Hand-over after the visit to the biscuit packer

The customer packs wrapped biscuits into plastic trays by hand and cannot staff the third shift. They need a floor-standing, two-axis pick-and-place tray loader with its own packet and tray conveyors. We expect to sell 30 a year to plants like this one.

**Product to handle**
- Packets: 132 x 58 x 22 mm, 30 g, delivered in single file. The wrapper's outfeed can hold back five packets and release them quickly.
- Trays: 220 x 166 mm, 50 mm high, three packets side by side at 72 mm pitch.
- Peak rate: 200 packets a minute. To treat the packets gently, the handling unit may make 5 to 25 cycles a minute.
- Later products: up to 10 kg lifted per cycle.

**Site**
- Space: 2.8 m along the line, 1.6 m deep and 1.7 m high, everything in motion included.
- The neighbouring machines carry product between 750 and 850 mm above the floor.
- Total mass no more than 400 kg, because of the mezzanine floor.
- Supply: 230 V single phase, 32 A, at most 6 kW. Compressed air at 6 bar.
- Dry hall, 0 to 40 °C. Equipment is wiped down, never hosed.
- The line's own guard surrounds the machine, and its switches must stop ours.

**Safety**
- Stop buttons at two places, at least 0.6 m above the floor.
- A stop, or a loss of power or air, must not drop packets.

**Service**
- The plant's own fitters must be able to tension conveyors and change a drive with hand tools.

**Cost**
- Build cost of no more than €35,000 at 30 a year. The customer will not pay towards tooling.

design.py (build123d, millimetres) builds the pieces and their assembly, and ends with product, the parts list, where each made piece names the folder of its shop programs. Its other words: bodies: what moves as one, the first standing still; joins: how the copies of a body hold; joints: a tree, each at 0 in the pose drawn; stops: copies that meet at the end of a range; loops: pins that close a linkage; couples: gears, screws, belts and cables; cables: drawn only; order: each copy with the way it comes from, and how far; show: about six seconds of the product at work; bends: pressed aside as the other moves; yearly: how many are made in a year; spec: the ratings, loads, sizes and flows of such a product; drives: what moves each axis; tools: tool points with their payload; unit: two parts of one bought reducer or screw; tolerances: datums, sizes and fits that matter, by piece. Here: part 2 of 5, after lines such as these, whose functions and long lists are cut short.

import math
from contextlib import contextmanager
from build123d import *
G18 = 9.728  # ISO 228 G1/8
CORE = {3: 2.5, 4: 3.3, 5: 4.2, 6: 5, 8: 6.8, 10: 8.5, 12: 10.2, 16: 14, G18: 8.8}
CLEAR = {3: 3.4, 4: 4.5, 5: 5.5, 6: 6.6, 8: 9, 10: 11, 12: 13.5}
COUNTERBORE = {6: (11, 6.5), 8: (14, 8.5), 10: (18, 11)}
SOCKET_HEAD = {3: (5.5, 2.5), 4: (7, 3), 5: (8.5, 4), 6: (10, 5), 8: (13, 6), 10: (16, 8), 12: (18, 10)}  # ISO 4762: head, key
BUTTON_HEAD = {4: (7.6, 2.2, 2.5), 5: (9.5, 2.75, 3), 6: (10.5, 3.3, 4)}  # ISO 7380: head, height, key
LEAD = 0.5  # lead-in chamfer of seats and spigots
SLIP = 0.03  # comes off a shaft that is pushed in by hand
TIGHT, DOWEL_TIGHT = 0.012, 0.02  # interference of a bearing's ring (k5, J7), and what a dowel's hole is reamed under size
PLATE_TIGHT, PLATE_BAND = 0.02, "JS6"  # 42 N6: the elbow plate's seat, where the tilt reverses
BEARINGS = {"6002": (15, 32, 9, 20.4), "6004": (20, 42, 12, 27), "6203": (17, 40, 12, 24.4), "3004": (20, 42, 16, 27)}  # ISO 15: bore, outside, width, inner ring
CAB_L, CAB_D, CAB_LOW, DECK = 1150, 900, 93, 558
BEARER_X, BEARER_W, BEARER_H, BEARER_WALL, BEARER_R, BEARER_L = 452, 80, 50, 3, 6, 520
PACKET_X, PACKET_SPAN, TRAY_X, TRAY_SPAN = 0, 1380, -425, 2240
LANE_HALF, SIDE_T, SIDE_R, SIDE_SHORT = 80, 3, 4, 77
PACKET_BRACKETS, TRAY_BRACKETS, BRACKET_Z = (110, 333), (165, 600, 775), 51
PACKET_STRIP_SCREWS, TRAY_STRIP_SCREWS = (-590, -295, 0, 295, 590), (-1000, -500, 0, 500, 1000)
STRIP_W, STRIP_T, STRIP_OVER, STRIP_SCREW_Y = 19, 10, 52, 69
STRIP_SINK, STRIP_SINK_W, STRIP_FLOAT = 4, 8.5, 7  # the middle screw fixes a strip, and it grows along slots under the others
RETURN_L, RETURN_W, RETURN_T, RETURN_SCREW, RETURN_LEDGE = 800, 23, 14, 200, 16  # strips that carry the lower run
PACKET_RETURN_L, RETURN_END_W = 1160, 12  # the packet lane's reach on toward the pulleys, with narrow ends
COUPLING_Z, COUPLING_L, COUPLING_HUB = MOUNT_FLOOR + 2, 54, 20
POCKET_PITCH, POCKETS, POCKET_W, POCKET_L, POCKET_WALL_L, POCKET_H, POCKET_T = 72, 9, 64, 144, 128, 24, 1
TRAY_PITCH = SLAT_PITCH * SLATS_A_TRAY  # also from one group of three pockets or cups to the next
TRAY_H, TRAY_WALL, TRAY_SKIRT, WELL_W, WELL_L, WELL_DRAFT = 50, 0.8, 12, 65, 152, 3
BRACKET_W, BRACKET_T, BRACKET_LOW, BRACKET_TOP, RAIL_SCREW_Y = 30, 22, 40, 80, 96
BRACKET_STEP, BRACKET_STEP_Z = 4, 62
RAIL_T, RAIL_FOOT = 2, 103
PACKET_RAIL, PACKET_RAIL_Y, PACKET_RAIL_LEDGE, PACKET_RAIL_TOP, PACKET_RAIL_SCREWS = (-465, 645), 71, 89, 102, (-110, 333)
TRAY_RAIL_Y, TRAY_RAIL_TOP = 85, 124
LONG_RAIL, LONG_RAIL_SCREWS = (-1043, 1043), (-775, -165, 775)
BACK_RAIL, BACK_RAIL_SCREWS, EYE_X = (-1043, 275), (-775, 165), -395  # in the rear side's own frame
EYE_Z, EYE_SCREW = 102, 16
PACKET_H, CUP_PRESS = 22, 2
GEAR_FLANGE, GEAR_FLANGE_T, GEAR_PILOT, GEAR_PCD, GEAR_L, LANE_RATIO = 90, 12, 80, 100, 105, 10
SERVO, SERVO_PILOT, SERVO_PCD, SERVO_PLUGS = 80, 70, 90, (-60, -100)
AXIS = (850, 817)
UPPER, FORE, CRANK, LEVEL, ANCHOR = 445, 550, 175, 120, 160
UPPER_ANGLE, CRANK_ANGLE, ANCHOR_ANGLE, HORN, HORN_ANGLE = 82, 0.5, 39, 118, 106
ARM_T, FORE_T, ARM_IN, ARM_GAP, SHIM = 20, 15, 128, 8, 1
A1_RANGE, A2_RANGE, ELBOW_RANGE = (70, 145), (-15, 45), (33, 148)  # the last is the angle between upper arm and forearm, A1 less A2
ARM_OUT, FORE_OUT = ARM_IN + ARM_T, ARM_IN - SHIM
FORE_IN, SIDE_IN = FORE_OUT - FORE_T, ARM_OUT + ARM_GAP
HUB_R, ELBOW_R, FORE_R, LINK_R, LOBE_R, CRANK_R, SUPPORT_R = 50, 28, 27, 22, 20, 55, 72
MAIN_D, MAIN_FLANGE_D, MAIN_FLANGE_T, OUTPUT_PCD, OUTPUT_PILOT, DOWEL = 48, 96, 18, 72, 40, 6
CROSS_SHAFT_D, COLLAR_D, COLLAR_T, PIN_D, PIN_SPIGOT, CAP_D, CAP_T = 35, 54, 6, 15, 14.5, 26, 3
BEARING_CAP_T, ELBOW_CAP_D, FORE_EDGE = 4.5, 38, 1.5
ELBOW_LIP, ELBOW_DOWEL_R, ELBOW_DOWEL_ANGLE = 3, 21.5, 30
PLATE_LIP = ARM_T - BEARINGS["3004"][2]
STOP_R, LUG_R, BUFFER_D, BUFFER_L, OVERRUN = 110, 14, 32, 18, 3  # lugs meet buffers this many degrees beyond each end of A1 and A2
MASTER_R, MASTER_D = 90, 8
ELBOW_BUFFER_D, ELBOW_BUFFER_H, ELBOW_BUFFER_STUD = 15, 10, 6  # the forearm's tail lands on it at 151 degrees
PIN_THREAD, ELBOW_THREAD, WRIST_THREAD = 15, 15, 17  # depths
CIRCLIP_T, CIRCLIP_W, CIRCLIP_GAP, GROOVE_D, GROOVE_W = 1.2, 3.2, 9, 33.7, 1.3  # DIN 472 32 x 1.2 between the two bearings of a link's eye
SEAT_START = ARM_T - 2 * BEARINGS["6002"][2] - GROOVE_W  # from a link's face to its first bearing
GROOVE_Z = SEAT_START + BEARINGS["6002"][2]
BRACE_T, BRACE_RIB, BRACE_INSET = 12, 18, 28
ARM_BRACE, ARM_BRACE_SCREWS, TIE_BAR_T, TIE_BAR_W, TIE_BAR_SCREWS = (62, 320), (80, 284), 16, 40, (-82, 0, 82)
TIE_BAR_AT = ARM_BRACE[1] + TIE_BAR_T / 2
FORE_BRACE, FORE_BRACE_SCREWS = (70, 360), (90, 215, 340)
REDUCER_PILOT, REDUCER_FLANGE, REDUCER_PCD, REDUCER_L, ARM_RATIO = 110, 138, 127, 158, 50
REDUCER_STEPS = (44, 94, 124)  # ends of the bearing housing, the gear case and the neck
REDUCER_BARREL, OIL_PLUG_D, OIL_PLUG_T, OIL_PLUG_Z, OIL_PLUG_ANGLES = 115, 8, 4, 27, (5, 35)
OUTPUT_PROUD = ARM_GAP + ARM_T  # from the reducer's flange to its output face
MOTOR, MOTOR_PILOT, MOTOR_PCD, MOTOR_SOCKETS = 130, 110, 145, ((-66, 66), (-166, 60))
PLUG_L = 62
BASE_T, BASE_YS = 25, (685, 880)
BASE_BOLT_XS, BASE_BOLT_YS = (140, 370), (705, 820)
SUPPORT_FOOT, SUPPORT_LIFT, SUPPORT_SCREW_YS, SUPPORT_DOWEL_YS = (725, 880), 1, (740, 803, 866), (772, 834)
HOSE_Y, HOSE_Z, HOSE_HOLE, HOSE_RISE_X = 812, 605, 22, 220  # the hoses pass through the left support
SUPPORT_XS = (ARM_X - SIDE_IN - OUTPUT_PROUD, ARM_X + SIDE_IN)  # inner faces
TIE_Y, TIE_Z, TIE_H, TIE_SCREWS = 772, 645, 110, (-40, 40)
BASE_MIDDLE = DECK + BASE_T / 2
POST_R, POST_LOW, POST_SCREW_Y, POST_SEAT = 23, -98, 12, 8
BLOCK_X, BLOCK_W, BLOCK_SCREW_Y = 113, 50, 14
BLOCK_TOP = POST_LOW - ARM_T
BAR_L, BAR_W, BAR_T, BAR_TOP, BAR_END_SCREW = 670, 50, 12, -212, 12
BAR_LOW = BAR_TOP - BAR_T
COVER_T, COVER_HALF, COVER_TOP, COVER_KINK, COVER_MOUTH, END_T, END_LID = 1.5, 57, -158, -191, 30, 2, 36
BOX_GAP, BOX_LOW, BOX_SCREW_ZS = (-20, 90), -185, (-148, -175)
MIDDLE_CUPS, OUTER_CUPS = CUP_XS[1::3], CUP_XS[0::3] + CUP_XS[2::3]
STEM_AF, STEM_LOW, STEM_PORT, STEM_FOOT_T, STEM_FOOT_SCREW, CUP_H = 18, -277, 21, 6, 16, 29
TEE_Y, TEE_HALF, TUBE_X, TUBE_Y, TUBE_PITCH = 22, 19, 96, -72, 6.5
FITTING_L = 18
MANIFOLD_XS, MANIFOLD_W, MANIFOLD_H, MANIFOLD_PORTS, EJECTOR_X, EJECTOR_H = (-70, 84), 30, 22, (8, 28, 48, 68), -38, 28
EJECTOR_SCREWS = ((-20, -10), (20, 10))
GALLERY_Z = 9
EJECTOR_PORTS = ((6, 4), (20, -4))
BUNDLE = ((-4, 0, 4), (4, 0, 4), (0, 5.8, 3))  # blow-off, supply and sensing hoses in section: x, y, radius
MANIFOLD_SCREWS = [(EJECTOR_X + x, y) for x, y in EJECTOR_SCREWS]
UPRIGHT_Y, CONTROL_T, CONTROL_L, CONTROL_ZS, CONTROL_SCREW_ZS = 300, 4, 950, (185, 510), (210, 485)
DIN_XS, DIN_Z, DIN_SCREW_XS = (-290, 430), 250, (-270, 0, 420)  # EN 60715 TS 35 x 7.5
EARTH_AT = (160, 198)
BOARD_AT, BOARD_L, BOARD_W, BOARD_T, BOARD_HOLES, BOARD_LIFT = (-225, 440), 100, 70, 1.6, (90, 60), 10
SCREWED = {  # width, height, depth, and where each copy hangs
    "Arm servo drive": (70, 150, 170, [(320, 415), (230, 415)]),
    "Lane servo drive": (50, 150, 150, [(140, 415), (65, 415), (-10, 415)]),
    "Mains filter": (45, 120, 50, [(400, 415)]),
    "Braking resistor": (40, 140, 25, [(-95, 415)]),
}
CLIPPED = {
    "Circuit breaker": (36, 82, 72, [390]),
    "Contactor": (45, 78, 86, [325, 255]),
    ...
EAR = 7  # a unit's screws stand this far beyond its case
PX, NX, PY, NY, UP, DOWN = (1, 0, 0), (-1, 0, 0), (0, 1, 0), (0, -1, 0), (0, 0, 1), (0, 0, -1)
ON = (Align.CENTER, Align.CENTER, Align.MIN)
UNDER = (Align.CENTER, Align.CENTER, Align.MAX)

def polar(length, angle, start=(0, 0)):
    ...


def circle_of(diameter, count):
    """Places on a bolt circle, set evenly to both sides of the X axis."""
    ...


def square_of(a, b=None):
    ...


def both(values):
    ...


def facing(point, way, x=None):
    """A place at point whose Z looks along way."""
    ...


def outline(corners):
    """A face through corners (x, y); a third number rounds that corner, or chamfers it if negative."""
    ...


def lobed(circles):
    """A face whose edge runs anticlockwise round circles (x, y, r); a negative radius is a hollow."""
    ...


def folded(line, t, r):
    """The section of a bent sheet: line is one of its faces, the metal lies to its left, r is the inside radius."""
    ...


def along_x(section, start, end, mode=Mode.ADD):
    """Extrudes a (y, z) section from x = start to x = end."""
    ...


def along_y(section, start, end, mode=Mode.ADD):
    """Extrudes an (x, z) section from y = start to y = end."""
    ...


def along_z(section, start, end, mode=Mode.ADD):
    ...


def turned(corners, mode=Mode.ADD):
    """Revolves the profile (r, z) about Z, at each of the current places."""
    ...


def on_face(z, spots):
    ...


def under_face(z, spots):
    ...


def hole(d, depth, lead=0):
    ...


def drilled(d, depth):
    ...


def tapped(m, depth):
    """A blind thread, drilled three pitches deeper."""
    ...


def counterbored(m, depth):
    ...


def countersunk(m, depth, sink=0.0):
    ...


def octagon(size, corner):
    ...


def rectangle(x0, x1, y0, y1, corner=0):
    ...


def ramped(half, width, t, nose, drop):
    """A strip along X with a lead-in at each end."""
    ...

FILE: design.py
def strip_slots(screws):
    """x, y and travel of each slot; the middle one only finds its screw."""
    return [(x, LANE_HALF - STRIP_W / 2 - STRIP_SCREW_Y, STRIP_FLOAT if x else 0.5) for x in screws]


def wear_strip(span, screws):
    with BuildPart() as strip:
        ramped(span / 2 - SIDE_SHORT + STRIP_OVER, STRIP_W, STRIP_T, 20, 4)
        for width, depth in ((CLEAR[4], STRIP_T), (STRIP_SINK_W, STRIP_SINK)):
            with BuildSketch(Plane.XY.offset(STRIP_T)):
                for x, y, travel in strip_slots(screws):
                    with Locations((x, y)):
                        SlotCenterToCenter(travel, width)
            extrude(amount=-depth, mode=Mode.SUBTRACT)
    return strip.part


def return_strip(length):
    ramped(length / 2, RETURN_W, RETURN_T, 60, 10)
    with under_face(0, [(x, RETURN_W / 2 - RETURN_LEDGE) for x in both([RETURN_SCREW])]):
        hole(4, RETURN_T)


def make_return_strip():
    with BuildPart() as strip:
        return_strip(RETURN_L)
    return strip.part


def make_packet_return_strip():
    """Pockets hang off their belt's middle and twist it, so it meets them near the pulley; its ends pass the nuts and cables in the side's foot."""
    with BuildPart() as strip:
        return_strip(PACKET_RETURN_L)
        with Locations(*[(x, -RETURN_END_W, 0) for x in both([PACKET_RETURN_L / 2])]):
            Box(PACKET_RETURN_L - RETURN_L, RETURN_W, RETURN_T, align=ON, mode=Mode.SUBTRACT)
    return strip.part


def make_packet_strip():
    return wear_strip(PACKET_SPAN, PACKET_STRIP_SCREWS)


def make_tray_strip():
    return wear_strip(TRAY_SPAN, TRAY_STRIP_SCREWS)


def make_rail_bracket(step=BRACKET_STEP):
    """Z points away from the side plate, Y is the height in the lane."""
    with BuildPart() as bracket:
        along_z(rectangle(-BRACKET_W / 2, BRACKET_W / 2, BRACKET_LOW, BRACKET_TOP, 1), 0, BRACKET_T)
        with on_face(BRACKET_T, [(0, BRACKET_Z)]):
            hole(CLEAR[6], BRACKET_T)
            hole(COUNTERBORE[6][0], COUNTERBORE[6][1] + BRACKET_STEP)
        if step:
            along_z(rectangle(-BRACKET_W, BRACKET_W, 0, BRACKET_STEP_Z), BRACKET_T - step, BRACKET_T, Mode.SUBTRACT)
        with Locations(facing((0, BRACKET_TOP, RAIL_SCREW_Y - LANE_HALF), PY)):
            tapped(5, 10)
    return bracket.part


def guide_rail(ends, inner, top, screws, ledge=RAIL_FOOT, eye=None):
    """An angle whose foot reaches out to ledge, and to its full width on each bracket, in the frame of the side that carries it."""
    low = BRACKET_TOP + 2 * RAIL_T
    with BuildPart() as rail:
        along_y(outline([(ends[0], low), (ends[1], low), (ends[1], top, 4), (ends[0], top, 4)]), -inner - RAIL_T, -inner)
        along_x(folded([(-ledge, BRACKET_TOP), (-inner, BRACKET_TOP), (-inner, low + 1)], RAIL_T, RAIL_T), *ends)
        if ledge < RAIL_FOOT:
            for x in screws:
                along_z(rectangle(x - BRACKET_W / 2, x + BRACKET_W / 2, -RAIL_FOOT, -ledge), BRACKET_TOP, BRACKET_TOP + RAIL_T)
        with on_face(BRACKET_TOP + RAIL_T, [(x, -RAIL_SCREW_Y) for x in screws]):
            hole(6, RAIL_T)
        if eye:
            with Locations(facing((eye, -inner, EYE_Z), PY)):
                hole(9, RAIL_T)
            with Locations(*[facing((eye + x, -inner, EYE_Z), PY) for x in both([EYE_SCREW])]):
                hole(3, RAIL_T)
    return rail.part


def make_packet_rail():
    return guide_rail(PACKET_RAIL, PACKET_RAIL_Y, PACKET_RAIL_TOP, PACKET_RAIL_SCREWS, PACKET_RAIL_LEDGE)


def make_long_tray_rail():
    return guide_rail(LONG_RAIL, TRAY_RAIL_Y, TRAY_RAIL_TOP, LONG_RAIL_SCREWS)


def make_back_tray_rail():
    return guide_rail(BACK_RAIL, TRAY_RAIL_Y, TRAY_RAIL_TOP, BACK_RAIL_SCREWS, eye=EYE_X)


def make_photo_eye():
    with BuildPart() as eye:
        Box(2 * EYE_SCREW + 10, 14, 4, align=ON)
        Box(18, 14, 28, align=ON)
        with on_face(4, [(x, 0) for x in both([EYE_SCREW])]):
            hole(CLEAR[3], 4)
    return eye.part


def make_coupling():
    near, far = COUPLING_HUB, COUPLING_L - COUPLING_HUB
    with BuildPart() as coupling:
        turned([(10, 0), (22, 0, -1), (22, near), (19, near), (19, far), (22, far), (22, COUPLING_L, -1), (10, COUPLING_L)])
    return coupling.part


# The gearbox's Z points from its output face to the motor, the servo's from its flange along its shaft.
def make_gearbox_case():
    adapter = GEAR_L - 35
    with BuildPart() as case:
        along_z(octagon(GEAR_FLANGE, 7), 0, GEAR_FLANGE_T)
        turned([(0, -3), ((GEAR_PILOT - SLIP) / 2, -3, -LEAD), ((GEAR_PILOT - SLIP) / 2, 0), (38, 0), (38, GEAR_FLANGE_T + 5), (35, GEAR_FLANGE_T + 5), (35, adapter), (0, adapter)])
        along_z(octagon(SERVO, -7), adapter, GEAR_L)
        turned([(0, -3), (12.55, -3), (12.55, 25), (28.05, 25), (28.05, 52.1), (16.05, 52.1), (16.05, 72), (13, 72), (13, 76), (19, 76), (19, GEAR_L - 4), (SERVO_PILOT / 2, GEAR_L - 4), (SERVO_PILOT / 2, GEAR_L), (0, GEAR_L)], Mode.SUBTRACT)
        with on_face(GEAR_FLANGE_T, circle_of(GEAR_PCD, 4)):
            hole(CLEAR[6], GEAR_FLANGE_T)
        with on_face(GEAR_L, circle_of(SERVO_PCD, 4)):
            hole(5, 14)
        with Locations(facing((0, SERVO / 2, adapter + 18), PY)):
            hole(11, 4)
    return case.part


def make_gearbox_output():  # shaft and planet carrier
    with BuildPart() as output:
        turned([(0, -35), (10, -35, -1), (10, -4), (12.5, -4), (12.5, 25.05), (28, 25.05), (28, 52), (5, 52), (5, 36), (0, 36)])
    return output.part


def make_gearbox_input():  # sun and clamp hub
    with BuildPart() as sun:
        turned([(0, 37), (4.5, 37), (4.5, 53), (16, 53), (16, 71.95), (12.5, 71.95), (12.5, 76.05), (17, 76.05), (17, GEAR_L - 5), (9.5, GEAR_L - 5), (9.5, GEAR_L - 36), (0, GEAR_L - 36)])
    return sun.part


def servo_section(size, corner, bolts, relief):
    """A square motor body whose corners are fluted for the flange screws."""
    with BuildSketch() as section:
        add(octagon(size, -corner))
        with Locations(*circle_of(bolts, 4)):
            Circle(relief, mode=Mode.SUBTRACT)
    return section.sketch


def make_servo_flange():
    with BuildPart() as flange:
        along_z(octagon(SERVO, -5), -8, 0)
        Cylinder((SERVO_PILOT - SLIP) / 2, 3, align=ON)
        with Locations((0, 0, 3)):
            hole(20.1, 11)
        with on_face(0, circle_of(SERVO_PCD, 4)):
            hole(CLEAR[5], 8)
    return flange.part


def make_servo_stator():
    with BuildPart() as stator:
        along_z(servo_section(SERVO, 14, SERVO_PCD, 7), -72, -8)
        with Locations((0, 0, -8)):
            hole(45, 64)
        with Locations(facing((SERVO / 2, 0, SERVO_PLUGS[0]), PX)):
            Box(12, 10, 8, align=ON)
    return stator.part


def make_servo_cap():
    with BuildPart() as cap:
        along_z(servo_section(SERVO, 14, SERVO_PCD, 7), -84, -72)
        turned([(0, -120), (37, -120, 7), (38, -84), (0, -84)])
        along_z(rectangle(20, SERVO / 2, -16, 16, 3), -116, -84)
        with Locations((0, 0, -72)):
            hole(15.1, 14)
        with on_face(-84, square_of(70, 42)):
            Cylinder(3, 3, align=UNDER)
        with Locations(facing((SERVO / 2, 0, SERVO_PLUGS[1]), PX)):
            Box(12, 10, 8, align=ON)
    return cap.part


def make_servo_rotor():
    with BuildPart() as rotor:
        turned([(0, -85.9), (7.5, -85.9), (7.5, -71.9), (22, -71.9), (22, -8.1), (10, -8.1), (10, 3), (9.5, 3), (9.5, 35, -1), (0, 35)])
    return rotor.part


def make_servo_plug():
    with BuildPart() as plug:
        along_z(rectangle(-14, 14, -10, 10, 3), 0, 14)
        Box(12, 10, 8, align=ON, mode=Mode.SUBTRACT)
    return plug.part


def make_tray():
    """Vacuum-formed tray for three packets; the dividers and rails guide it by the skirt that hangs from its rim."""
    a, b = TRAY_PITCH / 2 - 2, TRAY_RAIL_Y - 2
    wells = (-POCKET_PITCH, 0, POCKET_PITCH)
    with BuildPart() as tray:
        along_z(rectangle(-a, a, -b, b, 10), TRAY_H - TRAY_SKIRT, TRAY_H)
        along_z(rectangle(TRAY_WALL - a, a - TRAY_WALL, TRAY_WALL - b, b - TRAY_WALL, 10 - TRAY_WALL), 0, TRAY_H - TRAY_WALL, Mode.SUBTRACT)
        for inset, mode in ((0, Mode.ADD), (TRAY_WALL, Mode.SUBTRACT)):
            for x in wells:
                floor = rectangle(x - WELL_W / 2 + inset, x + WELL_W / 2 - inset, inset - WELL_L / 2, WELL_L / 2 - inset, 5)
                extrude(floor.moved(Pos(0, 0, inset)), TRAY_H - inset, taper=-WELL_DRAFT, mode=mode)
        along_x(outline([(-20, 0), (20, 0), (17, 6), (-17, 6)]), -a, a, Mode.SUBTRACT)
        for x in wells:
            along_x(folded([(-20, 0), (-17, 6), (17, 6), (20, 0)], TRAY_WALL, 1), x - WELL_W / 2, x + WELL_W / 2)
    return tray.part


def make_packet():
    """A flow-wrapped biscuit with crimped ends and a groove underneath."""
    with BuildPart() as packet:
        along_x(outline([(-66, 15), (-54, 14), (-42, 0, 8), (42, 0, 8), (54, 14), (66, 15), (66, 16), (54, 16), (30, PACKET_H, 60), (-30, PACKET_H, 60), (-54, 16), (-66, 16)]), -29, 29)
        Box(9, 140, 2.6, align=ON, mode=Mode.SUBTRACT)
    return packet.part


# ---------------------------------------------------------------- arm
# Plates lie in XY with their first pivot at the origin; Z runs through their thickness.
def make_arm_base():  # the supports are screwed to its ends
    ends = list(zip(SUPPORT_XS, (NX, PX)))
    with BuildPart() as base:
        along_z(rectangle(*SUPPORT_XS, *BASE_YS, 3), 0, BASE_T)
        with Locations(*[facing((x, y, BASE_T / 2), way) for x, way in ends for y in SUPPORT_SCREW_YS]):
            tapped(10, 22)
        with Locations(*[facing((x, y, BASE_T / 2), way) for x, way in ends for y in SUPPORT_DOWEL_YS]):
            drilled(8 - DOWEL_TIGHT, 14)
        with under_face(0, [(x, y) for x in BASE_BOLT_XS for y in BASE_BOLT_YS]):
            hole(12, BASE_T)
    return base.part


def flank(hub, tip, length):
    """The angle between a tapered lever's middle line and its flank."""
    return math.degrees(math.asin((hub - tip) / length))


def lead_of(hub, tip, length):
    """How many degrees ahead of a lever's middle line a buffer stands when the flank meets it."""
    return math.degrees(math.asin((hub + BUFFER_D / 2) / STOP_R)) - flank(hub, tip, length)


# The upper arm's tail swings between two buffers; the crank's arm and its lug meet one buffer from either side.
A1_STOPS = [polar(STOP_R, end + 180 + s * (OVERRUN + lead_of(HUB_R, LUG_R, STOP_R))) for end, s in zip(A1_RANGE, (-1, 1))]
A2_STOP_ANGLE = A2_RANGE[0] - OVERRUN - lead_of(CRANK_R, LINK_R, CRANK)
A2_STOP = polar(STOP_R, A2_STOP_ANGLE)
LUG_ANGLE = A2_STOP_ANGLE - lead_of(CRANK_R, LUG_R, STOP_R) - OVERRUN - A2_RANGE[1]


def pin_holes(spots, t):
    with on_face(t, spots):
        hole(PIN_D, t, LEAD)


def support(anchor, lobes, pins, master):
    """X points to the rear and Y up; the reducer lies on the face at Z = ARM_T of the right one, and at Z = 0 of the left one."""
    low, (front, rear) = DECK + SUPPORT_LIFT - AXIS[1], [y - AXIS[0] for y in SUPPORT_FOOT]
    face = on_face if anchor else under_face
    with BuildPart() as plate:
        along_z(lobed([(front, low, 0), (rear, low, 0), *lobes, (0, 0, SUPPORT_R)]), 0, ARM_T)
        with face(ARM_T * anchor, [(0, 0)]):
            hole(REDUCER_PILOT, ARM_T, LEAD)
        with face(ARM_T * anchor, circle_of(REDUCER_PCD, 8)):
            tapped(5, 12)
        with face(ARM_T * anchor, [(TIE_Y - AXIS[0], TIE_Z + z - AXIS[1]) for z in TIE_SCREWS]):
            counterbored(8, ARM_T)
        for d, ys in ((CLEAR[10], SUPPORT_SCREW_YS), (8, SUPPORT_DOWEL_YS)):
            with on_face(ARM_T, [(y - AXIS[0], BASE_MIDDLE - AXIS[1]) for y in ys]):
                hole(d, ARM_T)
        with on_face(ARM_T, [polar(MASTER_R, master)]):
            hole(MASTER_D, ARM_T)
        pin_holes(pins, ARM_T)
        if not anchor:
            hoses = (HOSE_Y - AXIS[0], HOSE_Z - AXIS[1])
            with Locations((*hoses, ARM_T), facing((*hoses, 0), DOWN)):
                hole(HOSE_HOLE, ARM_T, 1)
    return plate.part


def make_right_support():
    pivot = polar(ANCHOR, ANCHOR_ANGLE)
    return support(True, [(*A1_STOPS[1], LOBE_R), (132, 22, -30), (*pivot, LINK_R)], [pivot, *A1_STOPS], UPPER_ANGLE + 180)


def make_left_support():
    return support(False, [(*A2_STOP, LOBE_R)], [A2_STOP], CRANK_ANGLE + LUG_ANGLE)


def make_support_tie():
    length = SUPPORT_XS[1] - SUPPORT_XS[0]
    with BuildPart() as tie:
        along_z(rectangle(-length / 2, length / 2, -TIE_H / 2, TIE_H / 2), 0, ARM_T)
        with Locations(*[facing((s * length / 2, y, ARM_T / 2), (s, 0, 0)) for s in (-1, 1) for y in TIE_SCREWS]):
            tapped(8, 20)
    return tie.part


def output_holes(t, screw):
    """The pilot, eight screws and dowel of a reducer's output flange."""
    with on_face(t, [(0, 0)]):
        hole(OUTPUT_PILOT - TIGHT, t, LEAD)
    with on_face(t, circle_of(OUTPUT_PCD, 8)):
        counterbored(screw, t)
    with on_face(t, [(OUTPUT_PCD / 2, 0)]):
        hole(DOWEL - DOWEL_TIGHT, t)


def make_upper_arm_plate():
    """Z points outward; the elbow's 6004 bearing goes in from that side."""
    outside = BEARINGS["6004"][1]
    with BuildPart() as plate:
        along_z(lobed([(0, 0, HUB_R), (UPPER, 0, ELBOW_R)]), 0, ARM_T)
        along_z(lobed([(0, 0, HUB_R), (-STOP_R, 0, LUG_R)]), 0, ARM_T)  # the tail that meets the buffers
        output_holes(ARM_T, 10)
        with on_face(ARM_T, [(UPPER, 0)]):
            hole(outside - TIGHT, ARM_T - ELBOW_LIP, LEAD)
            hole(outside - 6, ARM_T)
        with on_face(ARM_T, [(s, 0) for s in (*ARM_BRACE_SCREWS, TIE_BAR_AT)]):
            counterbored(6, ARM_T)
        with on_face(ARM_T, [(-MASTER_R, 0)]):
            hole(MASTER_D, ARM_T)
    return plate.part


def make_main_shaft():
    """Z points to the right; the right spigot passes through its plate into the reducer.

    The left flange's M10 threads lie in line with the right flange's M8 screws: a long 6 mm bit drives those through them."""
    pilot, inner, flange = (OUTPUT_PILOT - SLIP) / 2, ARM_IN - MAIN_FLANGE_T, MAIN_FLANGE_D / 2
    with BuildPart() as shaft:
        turned([(0, -ARM_IN - 5), (pilot, -ARM_IN - 5, -LEAD), (pilot, -ARM_IN), (flange, -ARM_IN, -LEAD), (flange, -inner), (MAIN_D / 2, -inner, -2), (MAIN_D / 2, inner, -2),
                (flange, inner), (flange, ARM_IN, -LEAD), (pilot, ARM_IN), (pilot, ARM_OUT + 5, -LEAD), (0, ARM_OUT + 5)])
        with on_face(ARM_IN, circle_of(OUTPUT_PCD, 8)):
            hole(CLEAR[8], MAIN_FLANGE_T)
        with under_face(-ARM_IN, circle_of(OUTPUT_PCD, 8)):
            hole(10, MAIN_FLANGE_T)
        with Locations((OUTPUT_PCD / 2, 0, ARM_IN), facing((OUTPUT_PCD / 2, 0, -ARM_IN), DOWN)):
            hole(DOWEL - DOWEL_TIGHT, MAIN_FLANGE_T)
    return shaft.part


def brace(ends, half, screws, top_screws=()):
    """A plate with two diagonals; X runs along the link."""
    x0, x1, y = ends[0] + 16, ends[1] - 16, half - BRACE_RIB - 4
    middle, slope = (x0 + x1) / 2, math.atan2(y, (x1 - x0) / 2 - BRACE_INSET)
    dx, dy = BRACE_RIB / 2 / math.sin(slope), BRACE_RIB / 2 / math.cos(slope)
    with BuildPart() as plate:
        along_z(rectangle(*ends, -half, half), -BRACE_T / 2, BRACE_T / 2)
        for s, end in ((-1, x0), (1, x1)):
            root = end - s * (BRACE_INSET - dx)
            along_z(outline([(root, -y, 6), (end, -y, 6), (end, y, 6), (root, y, 6), (middle + s * dx, 0, 6)]), -BRACE_T, BRACE_T, Mode.SUBTRACT)
            along_z(outline([(x0 + BRACE_INSET + dx, s * y, 6), (x1 - BRACE_INSET - dx, s * y, 6), (middle, s * dy, 6)]), -BRACE_T, BRACE_T, Mode.SUBTRACT)
        with Locations(*[facing((x, s * half, 0), (0, s, 0)) for x in screws for s in (-1, 1)]):
            tapped(6, 14)
        if top_screws:
            with Locations(*[facing((ends[1], v, 0), PX) for v in top_screws]):
                hole(6, 16)
    return plate.part


def make_upper_arm_brace():
    return brace(ARM_BRACE, ARM_IN, ARM_BRACE_SCREWS, TIE_BAR_SCREWS)


def make_forearm_brace():
    return brace(FORE_BRACE, FORE_IN, FORE_BRACE_SCREWS)


ELBOW_BUFFER = facing((-FORE_IN - FORE_T / 2, TIE_BAR_W / 2, TIE_BAR_T / 2), PY)


def make_tie_bar():
    with BuildPart() as bar:
        along_z(rectangle(-ARM_IN, ARM_IN, -TIE_BAR_W / 2, TIE_BAR_W / 2), 0, TIE_BAR_T)
        with on_face(TIE_BAR_T, [(x, 0) for x in TIE_BAR_SCREWS]):
            counterbored(6, TIE_BAR_T)
        with Locations(*[facing((s * ARM_IN, 0, TIE_BAR_T / 2), (s, 0, 0)) for s in (-1, 1)]):
            tapped(6, 14)
        with Locations(ELBOW_BUFFER):
            tapped(5, ELBOW_BUFFER_STUD + 2)
    return bar.part


def make_elbow_buffer():
    with BuildPart() as buffer:
        turned([(0, -ELBOW_BUFFER_STUD), (2.5, -ELBOW_BUFFER_STUD, -LEAD), (2.5, 0), (ELBOW_BUFFER_D / 2, 0), (ELBOW_BUFFER_D / 2, ELBOW_BUFFER_H, 1), (0, ELBOW_BUFFER_H)])
    return buffer.part


# The dowels that make the elbow shaft part of the forearm lie near the plates' middle line, where bending asks least.
ELBOW_DOWELS = [polar(ELBOW_DOWEL_R, end + angle) for end in (0, 180) for angle in both([ELBOW_DOWEL_ANGLE])]


def forearm_plate(tail, edge):
    """Z points to the middle of the arm; the wrist's 6004 bearing goes in from that side."""
    journal, outside, width, _ = BEARINGS["6004"]
    with BuildPart() as plate:
        along_z(lobed([(-tail, 0, FORE_R), (FORE, 0, FORE_R)]), 0, FORE_T)
        if edge:
            chamfer(plate.faces().filter_by(Axis.Z).edges(), edge)
        with on_face(FORE_T, [(0, 0)]):
            hole(journal, FORE_T, LEAD)
        with on_face(FORE_T, ELBOW_DOWELS):
            hole(DOWEL - DOWEL_TIGHT, FORE_T)
        with on_face(FORE_T, [(FORE, 0)]):
            hole(outside - TIGHT, width, LEAD)
            hole(outside - 6, FORE_T)
        with under_face(0, [(s, 0) for s in FORE_BRACE_SCREWS]):
            counterbored(6, FORE_T)
        if tail:
            pin_holes([(-tail, 0)], FORE_T)
    return plate.part


def make_right_forearm_plate(edge=FORE_EDGE):
    return forearm_plate(0, edge)


def make_left_forearm_plate(edge=FORE_EDGE):
    return forearm_plate(CRANK, edge)


ELBOW_ENDS = (ARM_IN + ELBOW_LIP + BEARINGS["6004"][2], SIDE_IN + ARM_T)  # outer faces of the last bearing on the left and on the right


def make_elbow_shaft():
    """Its flanges are dowelled to both forearm plates, so that it carries the push link's torque across to the right one."""
    journal, flange, inner = (BEARINGS["6004"][0] - SLIP) / 2, COLLAR_D / 2, FORE_IN - COLLAR_T
    left, right = ([(CROSS_SHAFT_D / 2, inner, -0.8), (flange, inner), (flange, FORE_IN, -0.3), (journal, FORE_IN), (journal, end - 0.3, -LEAD), (0, end - 0.3)] for end in ELBOW_ENDS)
    with BuildPart() as shaft:
        turned([(c[0], -c[1], *c[2:]) for c in left[::-1]] + right)
        with Locations((0, 0, ELBOW_ENDS[1] - 0.3), facing((0, 0, 0.3 - ELBOW_ENDS[0]), DOWN)):
            tapped(6, ELBOW_THREAD)
        for face, z in ((on_face, FORE_IN), (under_face, -FORE_IN)):
            with face(z, ELBOW_DOWELS):
                hole(DOWEL - DOWEL_TIGHT, COLLAR_T)
    return shaft.part


def make_wrist_shaft():
    journal, shoulder, end = (BEARINGS["6004"][0] - SLIP) / 2, FORE_IN - COLLAR_T, ARM_IN + POST_SEAT - 1
    half = [(CROSS_SHAFT_D / 2, shoulder, -LEAD), (journal, shoulder), (journal, end, -LEAD), (0, end)]
    with BuildPart() as shaft:
        turned([(c[0], -c[1], *c[2:]) for c in half[::-1]] + half)
        with Locations((0, 0, end), facing((0, 0, -end), DOWN)):
            tapped(8, WRIST_THREAD)
    return shaft.part


def make_shaft_collar():
    """Shields a wrist bearing; only its boss bears on the inner ring."""
    with BuildPart() as collar:
        turned([(10, 0, -LEAD), (COLLAR_D / 2, 0, -1), (COLLAR_D / 2, COLLAR_T - 0.5, -0.3), (CAP_D / 2, COLLAR_T - 0.5), (CAP_D / 2, COLLAR_T), (10, COLLAR_T)])
    return collar.part


def spacer(length):
    with BuildPart() as ring:
        turned([(10, 0, -0.3), (CAP_D / 2, 0, -0.3), (CAP_D / 2, length, -0.3), (10, length)])
    return ring.part


def make_shaft_spacer():
    return spacer(ELBOW_LIP + SHIM)


def make_elbow_spacer():
    return spacer(SIDE_IN + PLATE_LIP - ELBOW_ENDS[0])


def link_seat():
    """The seat of two 6002 bearings, with the groove of the circlip that locates the link between them."""
    r, low = (BEARINGS["6002"][1] - TIGHT) / 2, GROOVE_Z - ARM_T
    groove = [(r, low + GROOVE_W), (GROOVE_D / 2, low + GROOVE_W), (GROOVE_D / 2, low), (r, low)]
    turned([(0, 0), (r + LEAD, 0), (r, -LEAD), *groove, (r, LEAD - ARM_T), (r + LEAD, -ARM_T), (0, -ARM_T)], Mode.SUBTRACT)


def link(length, opposed=False):
    with BuildPart() as bar:
        along_z(lobed([(0, 0, LINK_R), (length, 0, LINK_R)]), 0, ARM_T)
        with Locations((0, 0, ARM_T), facing((length, 0, 0), DOWN) if opposed else (length, 0, ARM_T)):
            link_seat()
    return bar.part


def make_rear_link():
    return link(UPPER)


def make_top_link():
    return link(FORE)


def make_push_link():
    return link(UPPER, opposed=True)


def make_elbow_plate():
    pivot = polar(ANCHOR, ANCHOR_ANGLE)
    with BuildPart() as plate:
        along_z(lobed([(0, 0, FORE_R), (*pivot, LOBE_R), (34, 71, -10), (0, LEVEL, LOBE_R)]), 0, ARM_T)
        with Locations((0, 0, ARM_T)):  # a double-row angular contact bearing takes the tilt from the two links
            hole(BEARINGS["3004"][1] - PLATE_TIGHT, ARM_T - PLATE_LIP, LEAD)
            hole(BEARINGS["3004"][1] - 6, ARM_T)
        pin_holes([pivot, (0, LEVEL)], ARM_T)
    return plate.part


def make_crank():
    horn = polar(HORN, HORN_ANGLE)
    a, b = flank(CRANK_R, LINK_R, CRANK) - 90, LUG_ANGLE + 90 - flank(CRANK_R, LUG_R, STOP_R)  # the ways that the arm's and the lug's flanks look
    throat = polar((CRANK_R + LOBE_R) / math.cos(math.radians(b - a) / 2), (a + b) / 2)
    with BuildPart() as crank:
        along_z(lobed([(*polar(STOP_R, LUG_ANGLE), LUG_R), (*throat, -LOBE_R), (CRANK, 0, LINK_R), (46, 66, -20), (*horn, LOBE_R)]), 0, ARM_T)
        output_holes(ARM_T, 8)
        with on_face(ARM_T, [polar(MASTER_R, LUG_ANGLE)]):
            hole(MASTER_D, ARM_T)
        pin_holes([(CRANK, 0)], ARM_T)
        with on_face(ARM_T, [horn]):
            hole(8.5, ARM_T)
    return crank.part


def make_crank_stub():  # centres the crank and carries the upper arm's left bearing
    bore, _, width, inner = BEARINGS["6203"]
    pilot, tight = (OUTPUT_PILOT - SLIP) / 2, (OUTPUT_PILOT + 0.03) / 2
    with BuildPart() as stub:
        turned([(0, -ARM_T - 5), (pilot, -ARM_T - 5, -LEAD), (pilot, -ARM_T - 1), (tight, -ARM_T), (tight, 0), (23, 0), (23, 3, -LEAD), (12, 3), (12, ARM_GAP), ((bore - SLIP) / 2, ARM_GAP), ((bore - SLIP) / 2, ARM_GAP + width, -1), (0, ARM_GAP + width)])
    return stub.part

def pivot_pin(gap):
    """Z = 0 lies on the plate that holds it; the link begins gap further on."""
    r, end = (PIN_D - SLIP) / 2, gap + ARM_T - 0.3
    collar = [(CAP_D / 2, 0, -0.3), (CAP_D / 2, gap - 0.5, -0.3), (10, gap - 0.5)] if gap > SHIM else [(10, 0)]
    with BuildPart() as pin:
        turned([(CORE[6] / 2, -PIN_SPIGOT), (r, -PIN_SPIGOT, -LEAD), (r, 0), *collar, (10, gap + SEAT_START), (r, gap + SEAT_START), (r, end, -LEAD), (CORE[6] / 2, end)])
        with Locations((0, 0, end), facing((0, 0, -PIN_SPIGOT), DOWN)):
            hole(6, PIN_THREAD)
    return pin.part


def make_link_pin():
    return pivot_pin(ARM_GAP)


def make_short_pin():
    return pivot_pin(SHIM)


def make_long_pin():
    return pivot_pin(SIDE_IN - FORE_OUT)


def end_cap(d, boss):
    """Only its boss bears on the bearing's inner ring."""
    with BuildPart() as cap:
        turned([(0, 0), (boss / 2, 0), (boss / 2, 0.5), (d / 2, 0.5), (d / 2, BEARING_CAP_T, -1), (0, BEARING_CAP_T)])
        with Locations((0, 0, BEARING_CAP_T)):
            countersunk(6, BEARING_CAP_T)
    return cap.part


def make_bearing_cap():
    return end_cap(30, 20)


def make_elbow_cap():
    return end_cap(ELBOW_CAP_D, CAP_D)


def make_pin_cap():
    with BuildPart() as cap:
        turned([(CLEAR[6] / 2, 0), (15, 0), (15, CAP_T, -1), (CLEAR[6] / 2, CAP_T)])
    return cap.part


# The reducer's Z points from its mounting face to the motor, the motor's from its flange along its shaft.


OIL_PLUGS = [facing((*polar(REDUCER_BARREL / 2, angle), OIL_PLUG_Z), (*polar(1, angle), 0), UP) for angle in OIL_PLUG_ANGLES]


def make_reducer_plug():
    with BuildPart() as plug:
        Cylinder(OIL_PLUG_D / 2, OIL_PLUG_T, align=UNDER)
        hex_socket(4, 0, 2.5)
    return plug.part


def make_reducer_housing():
    end = REDUCER_STEPS[0]
    with BuildPart() as housing:
        turned([(45.05, -18), ((REDUCER_PILOT - SLIP) / 2, -18, -1), ((REDUCER_PILOT - SLIP) / 2, 0), (REDUCER_FLANGE / 2, 0, -LEAD), (REDUCER_FLANGE / 2, 10, -LEAD), (REDUCER_BARREL / 2, 10), (REDUCER_BARREL / 2, end),
                (45.05, end), (45.05, 20), (50.05, 20), (50.05, 4), (45.05, 4)])
        with on_face(10, circle_of(REDUCER_PCD, 8)):
            hole(CLEAR[5], 10)
        with Locations(*OIL_PLUGS):
            hole(OIL_PLUG_D, OIL_PLUG_T)
    return housing.part


def make_reducer_gear_case():
    start, end = REDUCER_STEPS[:2]
    with BuildPart() as case:
        turned([(46, start), (58, start, -LEAD), (58, end, -LEAD), (20, end), (20, end - 4), (46, end - 4)])
    return case.part


def make_reducer_adapter():
    start, neck = REDUCER_STEPS[1:]
    with BuildPart() as adapter:
        turned([(0, start), (57, start, -LEAD), (57, start + 10), (52, start + 18), (52, neck), (0, neck)])
        along_z(octagon(MOTOR, -10), neck, REDUCER_L)
        turned([(0, start), (22.55, start), (22.55, 112), (18, 112), (18, 116), (30, 116), (30, REDUCER_L - 7), (MOTOR_PILOT / 2, REDUCER_L - 7), (MOTOR_PILOT / 2, REDUCER_L), (0, REDUCER_L)], Mode.SUBTRACT)
        with on_face(REDUCER_L, circle_of(MOTOR_PCD, 4)):
            hole(8, 20)
        with Locations(facing((-MOTOR / 2, 17, neck + 12), NX)):  # reaches the clamp screw
            hole(13, 45)
    return adapter.part


def make_reducer_output():  # output flange and planet carriers
    with BuildPart() as output:
        turned([(0, 6 - OUTPUT_PROUD), (OUTPUT_PILOT / 2, 6 - OUTPUT_PROUD), (OUTPUT_PILOT / 2, -OUTPUT_PROUD, -LEAD), (45, -OUTPUT_PROUD, -LEAD), (45, 4.05), (50, 4.05), (50, 19.95), (45, 19.95), (45, 86), (7, 86), (7, 60), (0, 60)])
        with under_face(-OUTPUT_PROUD, circle_of(OUTPUT_PCD, 8)):
            hole(8, 16)
        with under_face(-OUTPUT_PROUD, [(OUTPUT_PCD / 2, 0)]):
            hole(DOWEL, 10)
    return output.part


def motor_key(start, end, more=0.0, mode=Mode.ADD):
    along_z(rectangle(-3 - more, 3 + more, 0, 13.5 + 4 * more), start, end, mode)  # DIN 6885 6 x 6 on a 22 mm shaft


def make_reducer_input():  # sun and clamp hub
    with BuildPart() as sun:
        turned([(0, 61), (6.5, 61), (6.5, 88), (17.5, 88), (17.5, 94.05), (22.5, 94.05), (22.5, 111.95), (17.5, 111.95), (17.5, 116.05), (25, 116.05), (25, REDUCER_L - 8), (11, REDUCER_L - 8), (11, REDUCER_L - 56), (0, REDUCER_L - 56)])
        motor_key(REDUCER_L - 56, REDUCER_L, 0.02, Mode.SUBTRACT)
    return sun.part


def make_arm_motor():
    """Stator, brake and encoder in their case; X points to the sockets."""
    with BuildPart() as motor:
        along_z(octagon(MOTOR, -9), -14, 0)
        Cylinder((MOTOR_PILOT - SLIP) / 2, 6, align=ON)
        along_z(servo_section(MOTOR - 6, 20, MOTOR_PCD, 11), -142, -14)
        with Locations(*[(x, y, -78) for x, y in square_of(MOTOR - 6, 66) + square_of(66, MOTOR - 6)]):
            Cylinder(2.5, 128, mode=Mode.SUBTRACT)
        along_z(servo_section(MOTOR - 10, 24, MOTOR_PCD, 11), -160, -142)
        turned([(0, -188), (46, -188, 8), (47, -160), (0, -160)])
        with on_face(-160, circle_of(116, 4)):
            Cylinder(4.2, 5, align=UNDER)
        for z, x in MOTOR_SOCKETS:
            with Locations(facing((x, 0, z), PX)):
                Box(42, 42, 26, align=UNDER)
                Box(36, 36, 3, align=ON)
                Cylinder(14, 16, align=ON)
                with on_face(3, square_of(28)):
                    Cylinder(2.6, 2, align=ON)
        turned([(0, 6), (12.55, 6), (12.55, -20), (37, -20), (37, -100), (10.05, -100), (10.05, -116), (34, -116), (34, -124), (10.05, -124), (10.05, -165), (0, -165)], Mode.SUBTRACT)
        with on_face(0, circle_of(MOTOR_PCD, 4)):
            hole(CLEAR[8], 14)
    return motor.part


def make_arm_rotor():  # shaft with magnets and brake disc
    with BuildPart() as rotor:
        turned([(0, -164), (10, -164), (10, -123.7), (33, -123.7), (33, -116.3), (10, -116.3), (10, -99.9), (36.3, -99.9), (36.3, -20.1), (12.5, -20.1), (12.5, 6), (11, 6), (11, 55, -1), (0, 55)])
        motor_key(12, 50)
    return rotor.part


def make_motor_plug():
    """MIL-C-5015 plug with its cable clamp."""
    with BuildPart() as plug:
        turned([(14, 5.5), (17.5, 5.5, -1), (17.5, 20, -1), (14.5, 20), (14.5, 25), (16, 25), (16, 36), (13, 36), (13, 50), (9, 52), (8, PLUG_L), (0, PLUG_L), (0, 16), (14, 16)])
        with Locations((0, 0, 44)):
            Box(33, 9, 8)
    return plug.part


def make_encoder_battery():
    """Sits on the encoder's cable, and keeps its count of turns while the power is off."""
    half = [(3.5, 22), (5.5, 22), (7, 14), (7, 1), (6.5, 1)]
    with BuildPart() as holder:
        turned(half + [(r, -z) for r, z in half[::-1]])
    return holder.part


# ---------------------------------------------------------------- wrist and cup head
def wrist_post(top):
    """X points up from the wrist shaft, Z to the middle of the arm."""
    with BuildPart() as post:
        along_z(lobed([(POST_LOW, -POST_R, 0), (top, 0, POST_R), (POST_LOW, POST_R, 0)]), 0, ARM_T)
        with Locations((0, 0, ARM_T)):
            hole(BEARINGS["6004"][0], POST_SEAT, LEAD)
            hole(CLEAR[8], ARM_T)
        with under_face(0, [(0, 0)]):
            hole(22, 7)
        with Locations(*[facing((POST_LOW, y, ARM_T / 2), NX) for y in both([POST_SCREW_Y])]):
            tapped(6, 18)
        if top:
            pin_holes([(top, 0)], ARM_T)
    return post.part


def make_left_wrist_post():
    return wrist_post(0)


def make_right_wrist_post():
    return wrist_post(LEVEL)


POST_SCREWS = square_of(2 * ARM_IN + ARM_T, 2 * POST_SCREW_Y)
BLOCK_SCREWS = square_of(2 * BLOCK_X, 2 * BLOCK_SCREW_Y)


def make_wrist_base():
    with BuildPart() as base:
        along_z(rectangle(-ARM_OUT, ARM_OUT, -POST_R, POST_R, 1), 0, ARM_T)
        with on_face(ARM_T, POST_SCREWS + BLOCK_SCREWS):
            hole(CLEAR[6], ARM_T)
    return base.part


def make_head_block():
    """X is the height under the wrist shaft."""
    with BuildPart() as block:
        along_z(rectangle(BAR_TOP, BLOCK_TOP, -BLOCK_W / 2, BLOCK_W / 2), -ARM_T / 2, ARM_T / 2)
        with Locations(*[facing((x, y, 0), way) for x, way in ((BLOCK_TOP, PX), (BAR_TOP, NX)) for y in both([BLOCK_SCREW_Y])]):
            tapped(6, 18)
        with Locations(*[facing((x, s * BLOCK_W / 2, 0), (0, s, 0)) for x in BOX_SCREW_ZS for s in (-1, 1)]):
            tapped(4, 9)
    return block.part


def box_cover(start, end):
    edge = BLOCK_X + ARM_T / 2
    with BuildPart() as cover:
        along_z(rectangle(start or -edge, end or edge, BOX_LOW, BLOCK_TOP - 0.5, 1), 0, COVER_T)
        with on_face(COVER_T, box_screws(start, end)):
            hole(CLEAR[4], COVER_T)
    return cover.part


def box_screws(start, end):
    return [(x, z) for x, cut in ((-BLOCK_X, start), (BLOCK_X, end)) if not cut for z in BOX_SCREW_ZS]


def make_left_box_cover():
    return box_cover(None, BOX_GAP[0])


def make_right_box_cover():
    return box_cover(BOX_GAP[1], None)


def make_rear_box_cover():
    return box_cover(None, None)


def make_cup_bar():
    with BuildPart() as bar:
        along_z(rectangle(-BAR_L / 2, BAR_L / 2, -BAR_W / 2, BAR_W / 2), 0, BAR_T)
        with on_face(BAR_T, [(x, 0) for x in MIDDLE_CUPS]):
            counterbored(6, BAR_T)
        with on_face(BAR_T, [(x + u, 0) for x in OUTER_CUPS for u in both([STEM_FOOT_SCREW])]):
            hole(5, BAR_T)
        with on_face(BAR_T, BLOCK_SCREWS):
            hole(CLEAR[6], BAR_T)
        with on_face(BAR_T, MANIFOLD_SCREWS):
            hole(4, BAR_T)
        with Locations(*[facing((s * BAR_L / 2, y, BAR_T / 2), (s, 0, 0)) for s in (-1, 1) for y in both([BAR_END_SCREW])]):
            tapped(4, 9)
    return bar.part


def make_bar_cover():
    """The front half, in the wrist's frame."""
    with BuildPart() as cover:
        section = [(-COVER_MOUTH, COVER_TOP), (-COVER_HALF, COVER_TOP), (-COVER_HALF, COVER_KINK), (-COVER_MOUTH, BAR_LOW + 1)]
        along_x(folded(section, COVER_T, COVER_T), -BAR_L / 2, BAR_L / 2)
    return cover.part


def make_cover_end():
    """Z points inward from its outer face, Y is the height; its lid closes the end of the slot."""
    bend = COVER_TOP - 2 * END_T
    with BuildPart() as end:
        half = [(COVER_MOUTH, BAR_LOW + 1, 1), (COVER_HALF, COVER_KINK, 3), (COVER_HALF, COVER_TOP, 3), (COVER_MOUTH + 1.5, COVER_TOP), (COVER_MOUTH + 1.5, bend - 1), (COVER_MOUTH - 0.5, bend - 1), (COVER_MOUTH - 0.5, bend)]
        along_z(outline(half + [(-c[0], *c[1:]) for c in half[::-1]]), 0, END_T)
        along_x(folded([(bend - 1, 0), (COVER_TOP, 0), (COVER_TOP, END_LID)], END_T, END_T), 0.5 - COVER_MOUTH, COVER_MOUTH - 0.5)
        with on_face(END_T, [(x, BAR_TOP - BAR_T / 2) for x in both([BAR_END_SCREW])]):
            hole(CLEAR[4], END_T)
    return end.part


def cup_stem(length):
    with BuildPart() as stem:
        with BuildSketch():
            RegularPolygon(STEM_AF / 2, 6, major_radius=False)
        extrude(amount=length)
        with Locations((0, 0, length)):
            tapped(6, 13)
        with under_face(0, [(0, 0)]):
            tapped(G18, 8)
            drilled(4.2, STEM_PORT + 3)
        with Locations(facing((0, -STEM_AF / 2, STEM_PORT), NY)):
            hole(5, 5.5)
            drilled(CORE[5], STEM_AF / 2)
    return stem.part


def make_middle_stem():
    return cup_stem(BAR_LOW - STEM_LOW)


def make_outer_stem():
    return cup_stem(BAR_LOW - STEM_LOW - STEM_FOOT_T)


def make_stem_foot():
    with BuildPart() as foot:
        along_z(rectangle(-STEM_FOOT_SCREW - 7, STEM_FOOT_SCREW + 7, -11, 11, 3), -STEM_FOOT_T, 0)
        countersunk(6, STEM_FOOT_T, 0.1)
        with on_face(0, [(x, 0) for x in both([STEM_FOOT_SCREW])]):
            hole(CLEAR[5], STEM_FOOT_T)
    return foot.part


def make_cup_fitting():
    with BuildPart() as fitting:
        turned([(2.5, 6), (G18 / 2, 6, -LEAD), (G18 / 2, 0), (9.5, 0), (9.5, -6), (6, -6), (6, -9), (2.5, -9)])
    return fitting.part


def make_cup_bellows():
    with BuildPart() as bellows:
        turned([(6, -6), (9, -6), (10.5, -9, 1), (8.5, -12, 1), (11.5, -15, 1), (9.5, -18, 1), (11.5, -21), (7, -21), (7.5, -18), (9, -15), (6.5, -12), (8, -9), (6, -9)])
    return bellows.part


def make_cup_lip():
    with BuildPart() as lip:
        turned([(7, -21), (12, -21), (12, -24), (18.5, 0.8 - CUP_H), (18.5, -CUP_H), (17, -CUP_H), (10, -25), (7, -25)])
    return lip.part


def fitting_stud(length):
    turned([(1.2, -4.5), (2.5, -4.5), (2.5, 0), (5, 0), (5, length), (1.2, length)])


def make_push_in_fitting():
    with BuildPart() as fitting:
        fitting_stud(FITTING_L)
        with Locations((0, 0, FITTING_L)):
            hole(6, 12)
    return fitting.part


def make_push_in_tee():
    high = TEE_Y - STEM_AF / 2
    with BuildPart() as tee:
        fitting_stud(high)
        with Locations(facing((0, 0, high), PX, UP)):
            half = [(0, TEE_HALF), (6.5, TEE_HALF), (6.5, TEE_HALF - 2), (5, TEE_HALF - 2), (5, TEE_HALF - 4), (6, TEE_HALF - 4), (6, 8), (5.6, 7)]
            turned(half + [(r, -z) for r, z in half[::-1]])
            Cylinder(3, 2 * TEE_HALF, mode=Mode.SUBTRACT)
        with Locations((0, 0, high)):
            hole(2.4, high)
    return tee.part


def cable_tie(bundle):
    """A strap drawn round circles (x, y, r), with its head behind them."""
    with BuildPart() as tie:
        along_z(lobed([(x, y, r + 1) for x, y, r in bundle]), -1.25, 1.25)
        along_z(rectangle(-2, 2, 0, max(y + r for _, y, r in bundle) + 3.5), -2, 2)
        along_z(lobed(bundle), -2, 2, Mode.SUBTRACT)
    return tie.part


def make_hose_tie():
    return cable_tie(BUNDLE)


def make_tube_tie():
    return cable_tie([(-TUBE_PITCH, 0, 3), (TUBE_PITCH, 0, 3)])


def make_manifold():
    with BuildPart() as manifold:
        along_z(rectangle(*MANIFOLD_XS, -MANIFOLD_W / 2, MANIFOLD_W / 2), 0, MANIFOLD_H)
        with Locations(facing((MANIFOLD_XS[1], 0, GALLERY_Z), PX)):
            hole(CORE[G18], MANIFOLD_XS[1] - MANIFOLD_XS[0])
        with Locations(*[facing((x, 0, GALLERY_Z), way) for x, way in zip(MANIFOLD_XS, (NX, PX))]):
            hole(G18, 8)
        with on_face(MANIFOLD_H, [(x, 0) for x in MANIFOLD_PORTS]):
            hole(5, 6)
            hole(CORE[5], MANIFOLD_H - GALLERY_Z)
        with on_face(MANIFOLD_H, [(EJECTOR_X, 0)]):
            hole(6.5, MANIFOLD_H - GALLERY_Z)
        with on_face(MANIFOLD_H, MANIFOLD_SCREWS):
            hole(CLEAR[4], MANIFOLD_H)
    return manifold.part


def make_gallery_plug():
    with BuildPart() as plug:
        turned([(0, -6.5), (G18 / 2, -6.5, -LEAD), (G18 / 2, 0), (7, 0), (7, 3), (0, 3)])
    return plug.part


def make_ejector():
    with BuildPart() as ejector:
        along_z(rectangle(-28, 28, -MANIFOLD_W / 2, MANIFOLD_W / 2, 2), 0, EJECTOR_H - 10)
        with on_face(EJECTOR_H - 10, EJECTOR_PORTS):
            Cylinder(6.5, 10, align=ON)
        with on_face(EJECTOR_H, EJECTOR_PORTS):
            hole(8, 12)
        with under_face(0, [(0, 0)]):
            hole(6.5, 8)
        with on_face(EJECTOR_H - 10, EJECTOR_SCREWS):
            hole(CLEAR[4], EJECTOR_H - 10)
    return ejector.part


# ---------------------------------------------------------------- controls
def unit_screws(name):
    return [(x, z + s * (SCREWED[name][1] / 2 + EAR)) for x, z in SCREWED[name][3] for s in (-1, 1)]


BOARD_SCREWS = [(BOARD_AT[0] + x, BOARD_AT[1] + z) for x, z in square_of(*BOARD_HOLES)]
CONTROL_SCREWS = [(x, z) for x in both([BEARER_X]) for z in CONTROL_SCREW_ZS]


def make_control_plate():
    with BuildPart() as plate:
        along_z(rectangle(-CONTROL_L / 2, CONTROL_L / 2, *CONTROL_ZS, 4), -CONTROL_T, 0)
        with on_face(0, CONTROL_SCREWS):
            hole(8, CONTROL_T)
        with on_face(0, [p for name in SCREWED for p in unit_screws(name)] + [(x, DIN_Z) for x in DIN_SCREW_XS] + [EARTH_AT]):
            hole(4, CONTROL_T)
        with on_face(0, BOARD_SCREWS):
            hole(3, CONTROL_T)
    return plate.part


def screwed_unit(name, fins=0):
    w, h, d, _ = SCREWED[name]
    with BuildPart() as unit:
        Box(w, h + 4 * EAR, 2, align=ON)
        along_z(rectangle(-w / 2, w / 2, -h / 2, h / 2, 2), 0, d - 8)
        along_z(rectangle(5 - w / 2, w / 2 - 5, 5 - h / 2, h / 2 - 5), 0, d)  # terminals
        if fins:
            with Locations(*[(w / 2, 0, 14 + 10 * k) for k in range(fins)]):
                Box(24, h, 6, mode=Mode.SUBTRACT)
        with on_face(2, [(0, y) for y in both([h / 2 + EAR])]):
            hole(5, 2)
    return unit.part


def clipped_unit(name):
    w, h, d, _ = CLIPPED[name]
    hook = [(17.55, 7.5), (17.55, 6.45), (17.05, 6.45), (17.55, 4.5), (19, 4.5), (19, 7.5)]
    with BuildPart() as unit:
        half = [(h / 2, 7.5), (h / 2, d - 14), (h / 2 - 6, d - 14), (h / 2 - 6, d)]
        along_x(outline(half + [(-y, z) for y, z in half[::-1]]), -w / 2, w / 2)
        for s in (-1, 1):
            along_x(outline([(s * y, z) for y, z in hook]), -w / 2, w / 2)
    return unit.part


def make_din_rail():
    with BuildPart() as rail:
        half = [(13.5, 0), (13.5, 6.5), (17.5, 6.5), (17.5, 7.5), (12.5, 7.5), (12.5, 1)]
        along_x(outline(half + [(-y, z) for y, z in half[::-1]]), *DIN_XS)
        with on_face(1, [(x, 0) for x in DIN_SCREW_XS]):
            hole(5, 1)
    return rail.part


def make_output_board():  # switches the two brakes
    with BuildPart() as board:
        along_z(rectangle(-BOARD_L / 2, BOARD_L / 2, -BOARD_W / 2, BOARD_W / 2), 0, BOARD_T)
        with on_face(BOARD_T, square_of(*BOARD_HOLES)):
            hole(3.2, BOARD_T)
    return board.part


def make_board_spacer():
    with BuildPart() as spacer:
        with BuildSketch():
            RegularPolygon(2.75, 6, major_radius=False)
        extrude(amount=BOARD_LIFT)
        Cylinder(1.5, 5, align=UNDER)
        with Locations((0, 0, BOARD_LIFT)):
            hole(3, 7)
    return spacer.part


def make_earth_lug(m=4):
    with BuildPart() as lug:
        turned([(m / 2 + 0.15, 0), (m + 0.5, 0), (m + 0.5, 1), (m / 2 + 0.15, 1)])
        along_z(rectangle(m, 8, -2, 2), 0, 1)
        with Locations(facing((8, 0, 2.6), PX)):
            Cylinder(2.6, 9, align=ON)
    return lug.part


# ---------------------------------------------------------------- standard parts


def hex_socket(key, top, depth):
    with BuildSketch(Plane.XY.offset(top)) as socket:
        RegularPolygon(key / 2, 6, major_radius=False)
    extrude(socket.sketch, -depth, mode=Mode.SUBTRACT)


def make_cap_screw(m, length):
    head, key = SOCKET_HEAD[m]
    with BuildPart() as screw:
        turned([(0, -length), (m / 2, -length, -0.1 * m), (m / 2, 0), (head / 2, 0), (head / 2, m, -0.08 * m), (0, m)])
        hex_socket(key, m, 0.55 * m)
    return screw.part


def make_button_screw(m, length):
    head, high, key = BUTTON_HEAD[m]
    with BuildPart() as screw:
        turned([(0, -length), (m / 2, -length, -0.1 * m), (m / 2, 0), (head / 2, 0), (head / 2, 0.15 * high), (0.4 * head, 0.55 * high), (0.22 * head, high), (0, high)])
        hex_socket(key, high, 0.6 * high)
    return screw.part


def make_countersunk_screw(m, length):
    with BuildPart() as screw:
        turned([(0, -length), (m / 2, -length, -0.1 * m), (m / 2, -0.62 * m), (1.12 * m, 0), (0, 0)])
        hex_socket({4: 2.5, 6: 4}[m], 0, 0.4 * m)
    return screw.part


def make_hexagon_screw(m, length, flats=13, high=5.3):
    with BuildPart() as screw:
        turned([(0, -length), (m / 2, -length, -0.1 * m), (m / 2, 0), (0, 0)])
        with BuildSketch():
            RegularPolygon(flats / 2, 6, major_radius=False)
        extrude(amount=high)
    return screw.part


def make_nut(m, flats, high):
    with BuildPart() as nut:
        with BuildSketch():
            RegularPolygon(flats / 2, 6, major_radius=False)
            Circle(m / 2, mode=Mode.SUBTRACT)
        extrude(amount=high)
    return nut.part


def make_ring(bore, outside, width):
    with BuildPart() as ring:
        turned([(bore / 2, 0), (outside / 2, 0), (outside / 2, width), (bore / 2, width)])
    return ring.part


def make_circlip():  # without its lugs
    r = GROOVE_D / 2
    with BuildPart() as clip:
        turned([(r - CIRCLIP_W, 0), (r, 0), (r, CIRCLIP_T), (r - CIRCLIP_W, CIRCLIP_T)])
        along_z(rectangle(0, r, -CIRCLIP_GAP / 2, CIRCLIP_GAP / 2), 0, CIRCLIP_T, Mode.SUBTRACT)
    return clip.part


def make_dowel(d, length):
    with BuildPart() as dowel:
        turned([(0, 0), (d / 2, 0, -0.1 * d), (d / 2, length, -0.1 * d), (0, length)])
    return dowel.part


def make_inner_ring(size):
    bore, _, width, ring = BEARINGS[size]
    return make_ring(bore, ring, width)


def make_outer_ring(size):
    _, outside, width, ring = BEARINGS[size]
    return make_ring(ring + 0.1, outside, width)


# ---------------------------------------------------------------- where each copy goes, and in what order
places, bodies, joins, order, fasteners = {}, {"frame": []}, [], [], {}
benches = [order]


def put(name, place, body="frame"):
    places.setdefault(name, []).append(place)
    copy = f"{name}-{len(places[name])}"
    bodies.setdefault(body, []).append(copy)
    return copy


def rounded(vector):
    return [round(v, 6) for v in vector]


def step(copies, way=None, travel=0, **more):
    copies = [copies] if isinstance(copies, str) else list(copies)
    benches[-1].append({"put": copies, **({"from": rounded(way), "travel": travel} if way else {}), **more})
    return copies


def fit(name, place, way=None, travel=0, body="frame"):
    """One copy, in a step of its own."""
    return step(put(name, place, body), way, travel)[0]


def join(a, others, how):
    joins.extend([a, b, how] for b in ([others] if isinstance(others, str) else others))


@contextmanager
def bench(name):
    """What is fitted inside is built aside first."""
    benches.append([])
    yield "@" + name
    order.append({"group": name, "steps": benches.pop()})


def z_of(place):
    return tuple(Plane(place).z_dir)


def spot(place, point=(0, 0, 0)):
    return tuple((place * Pos(*point)).position)
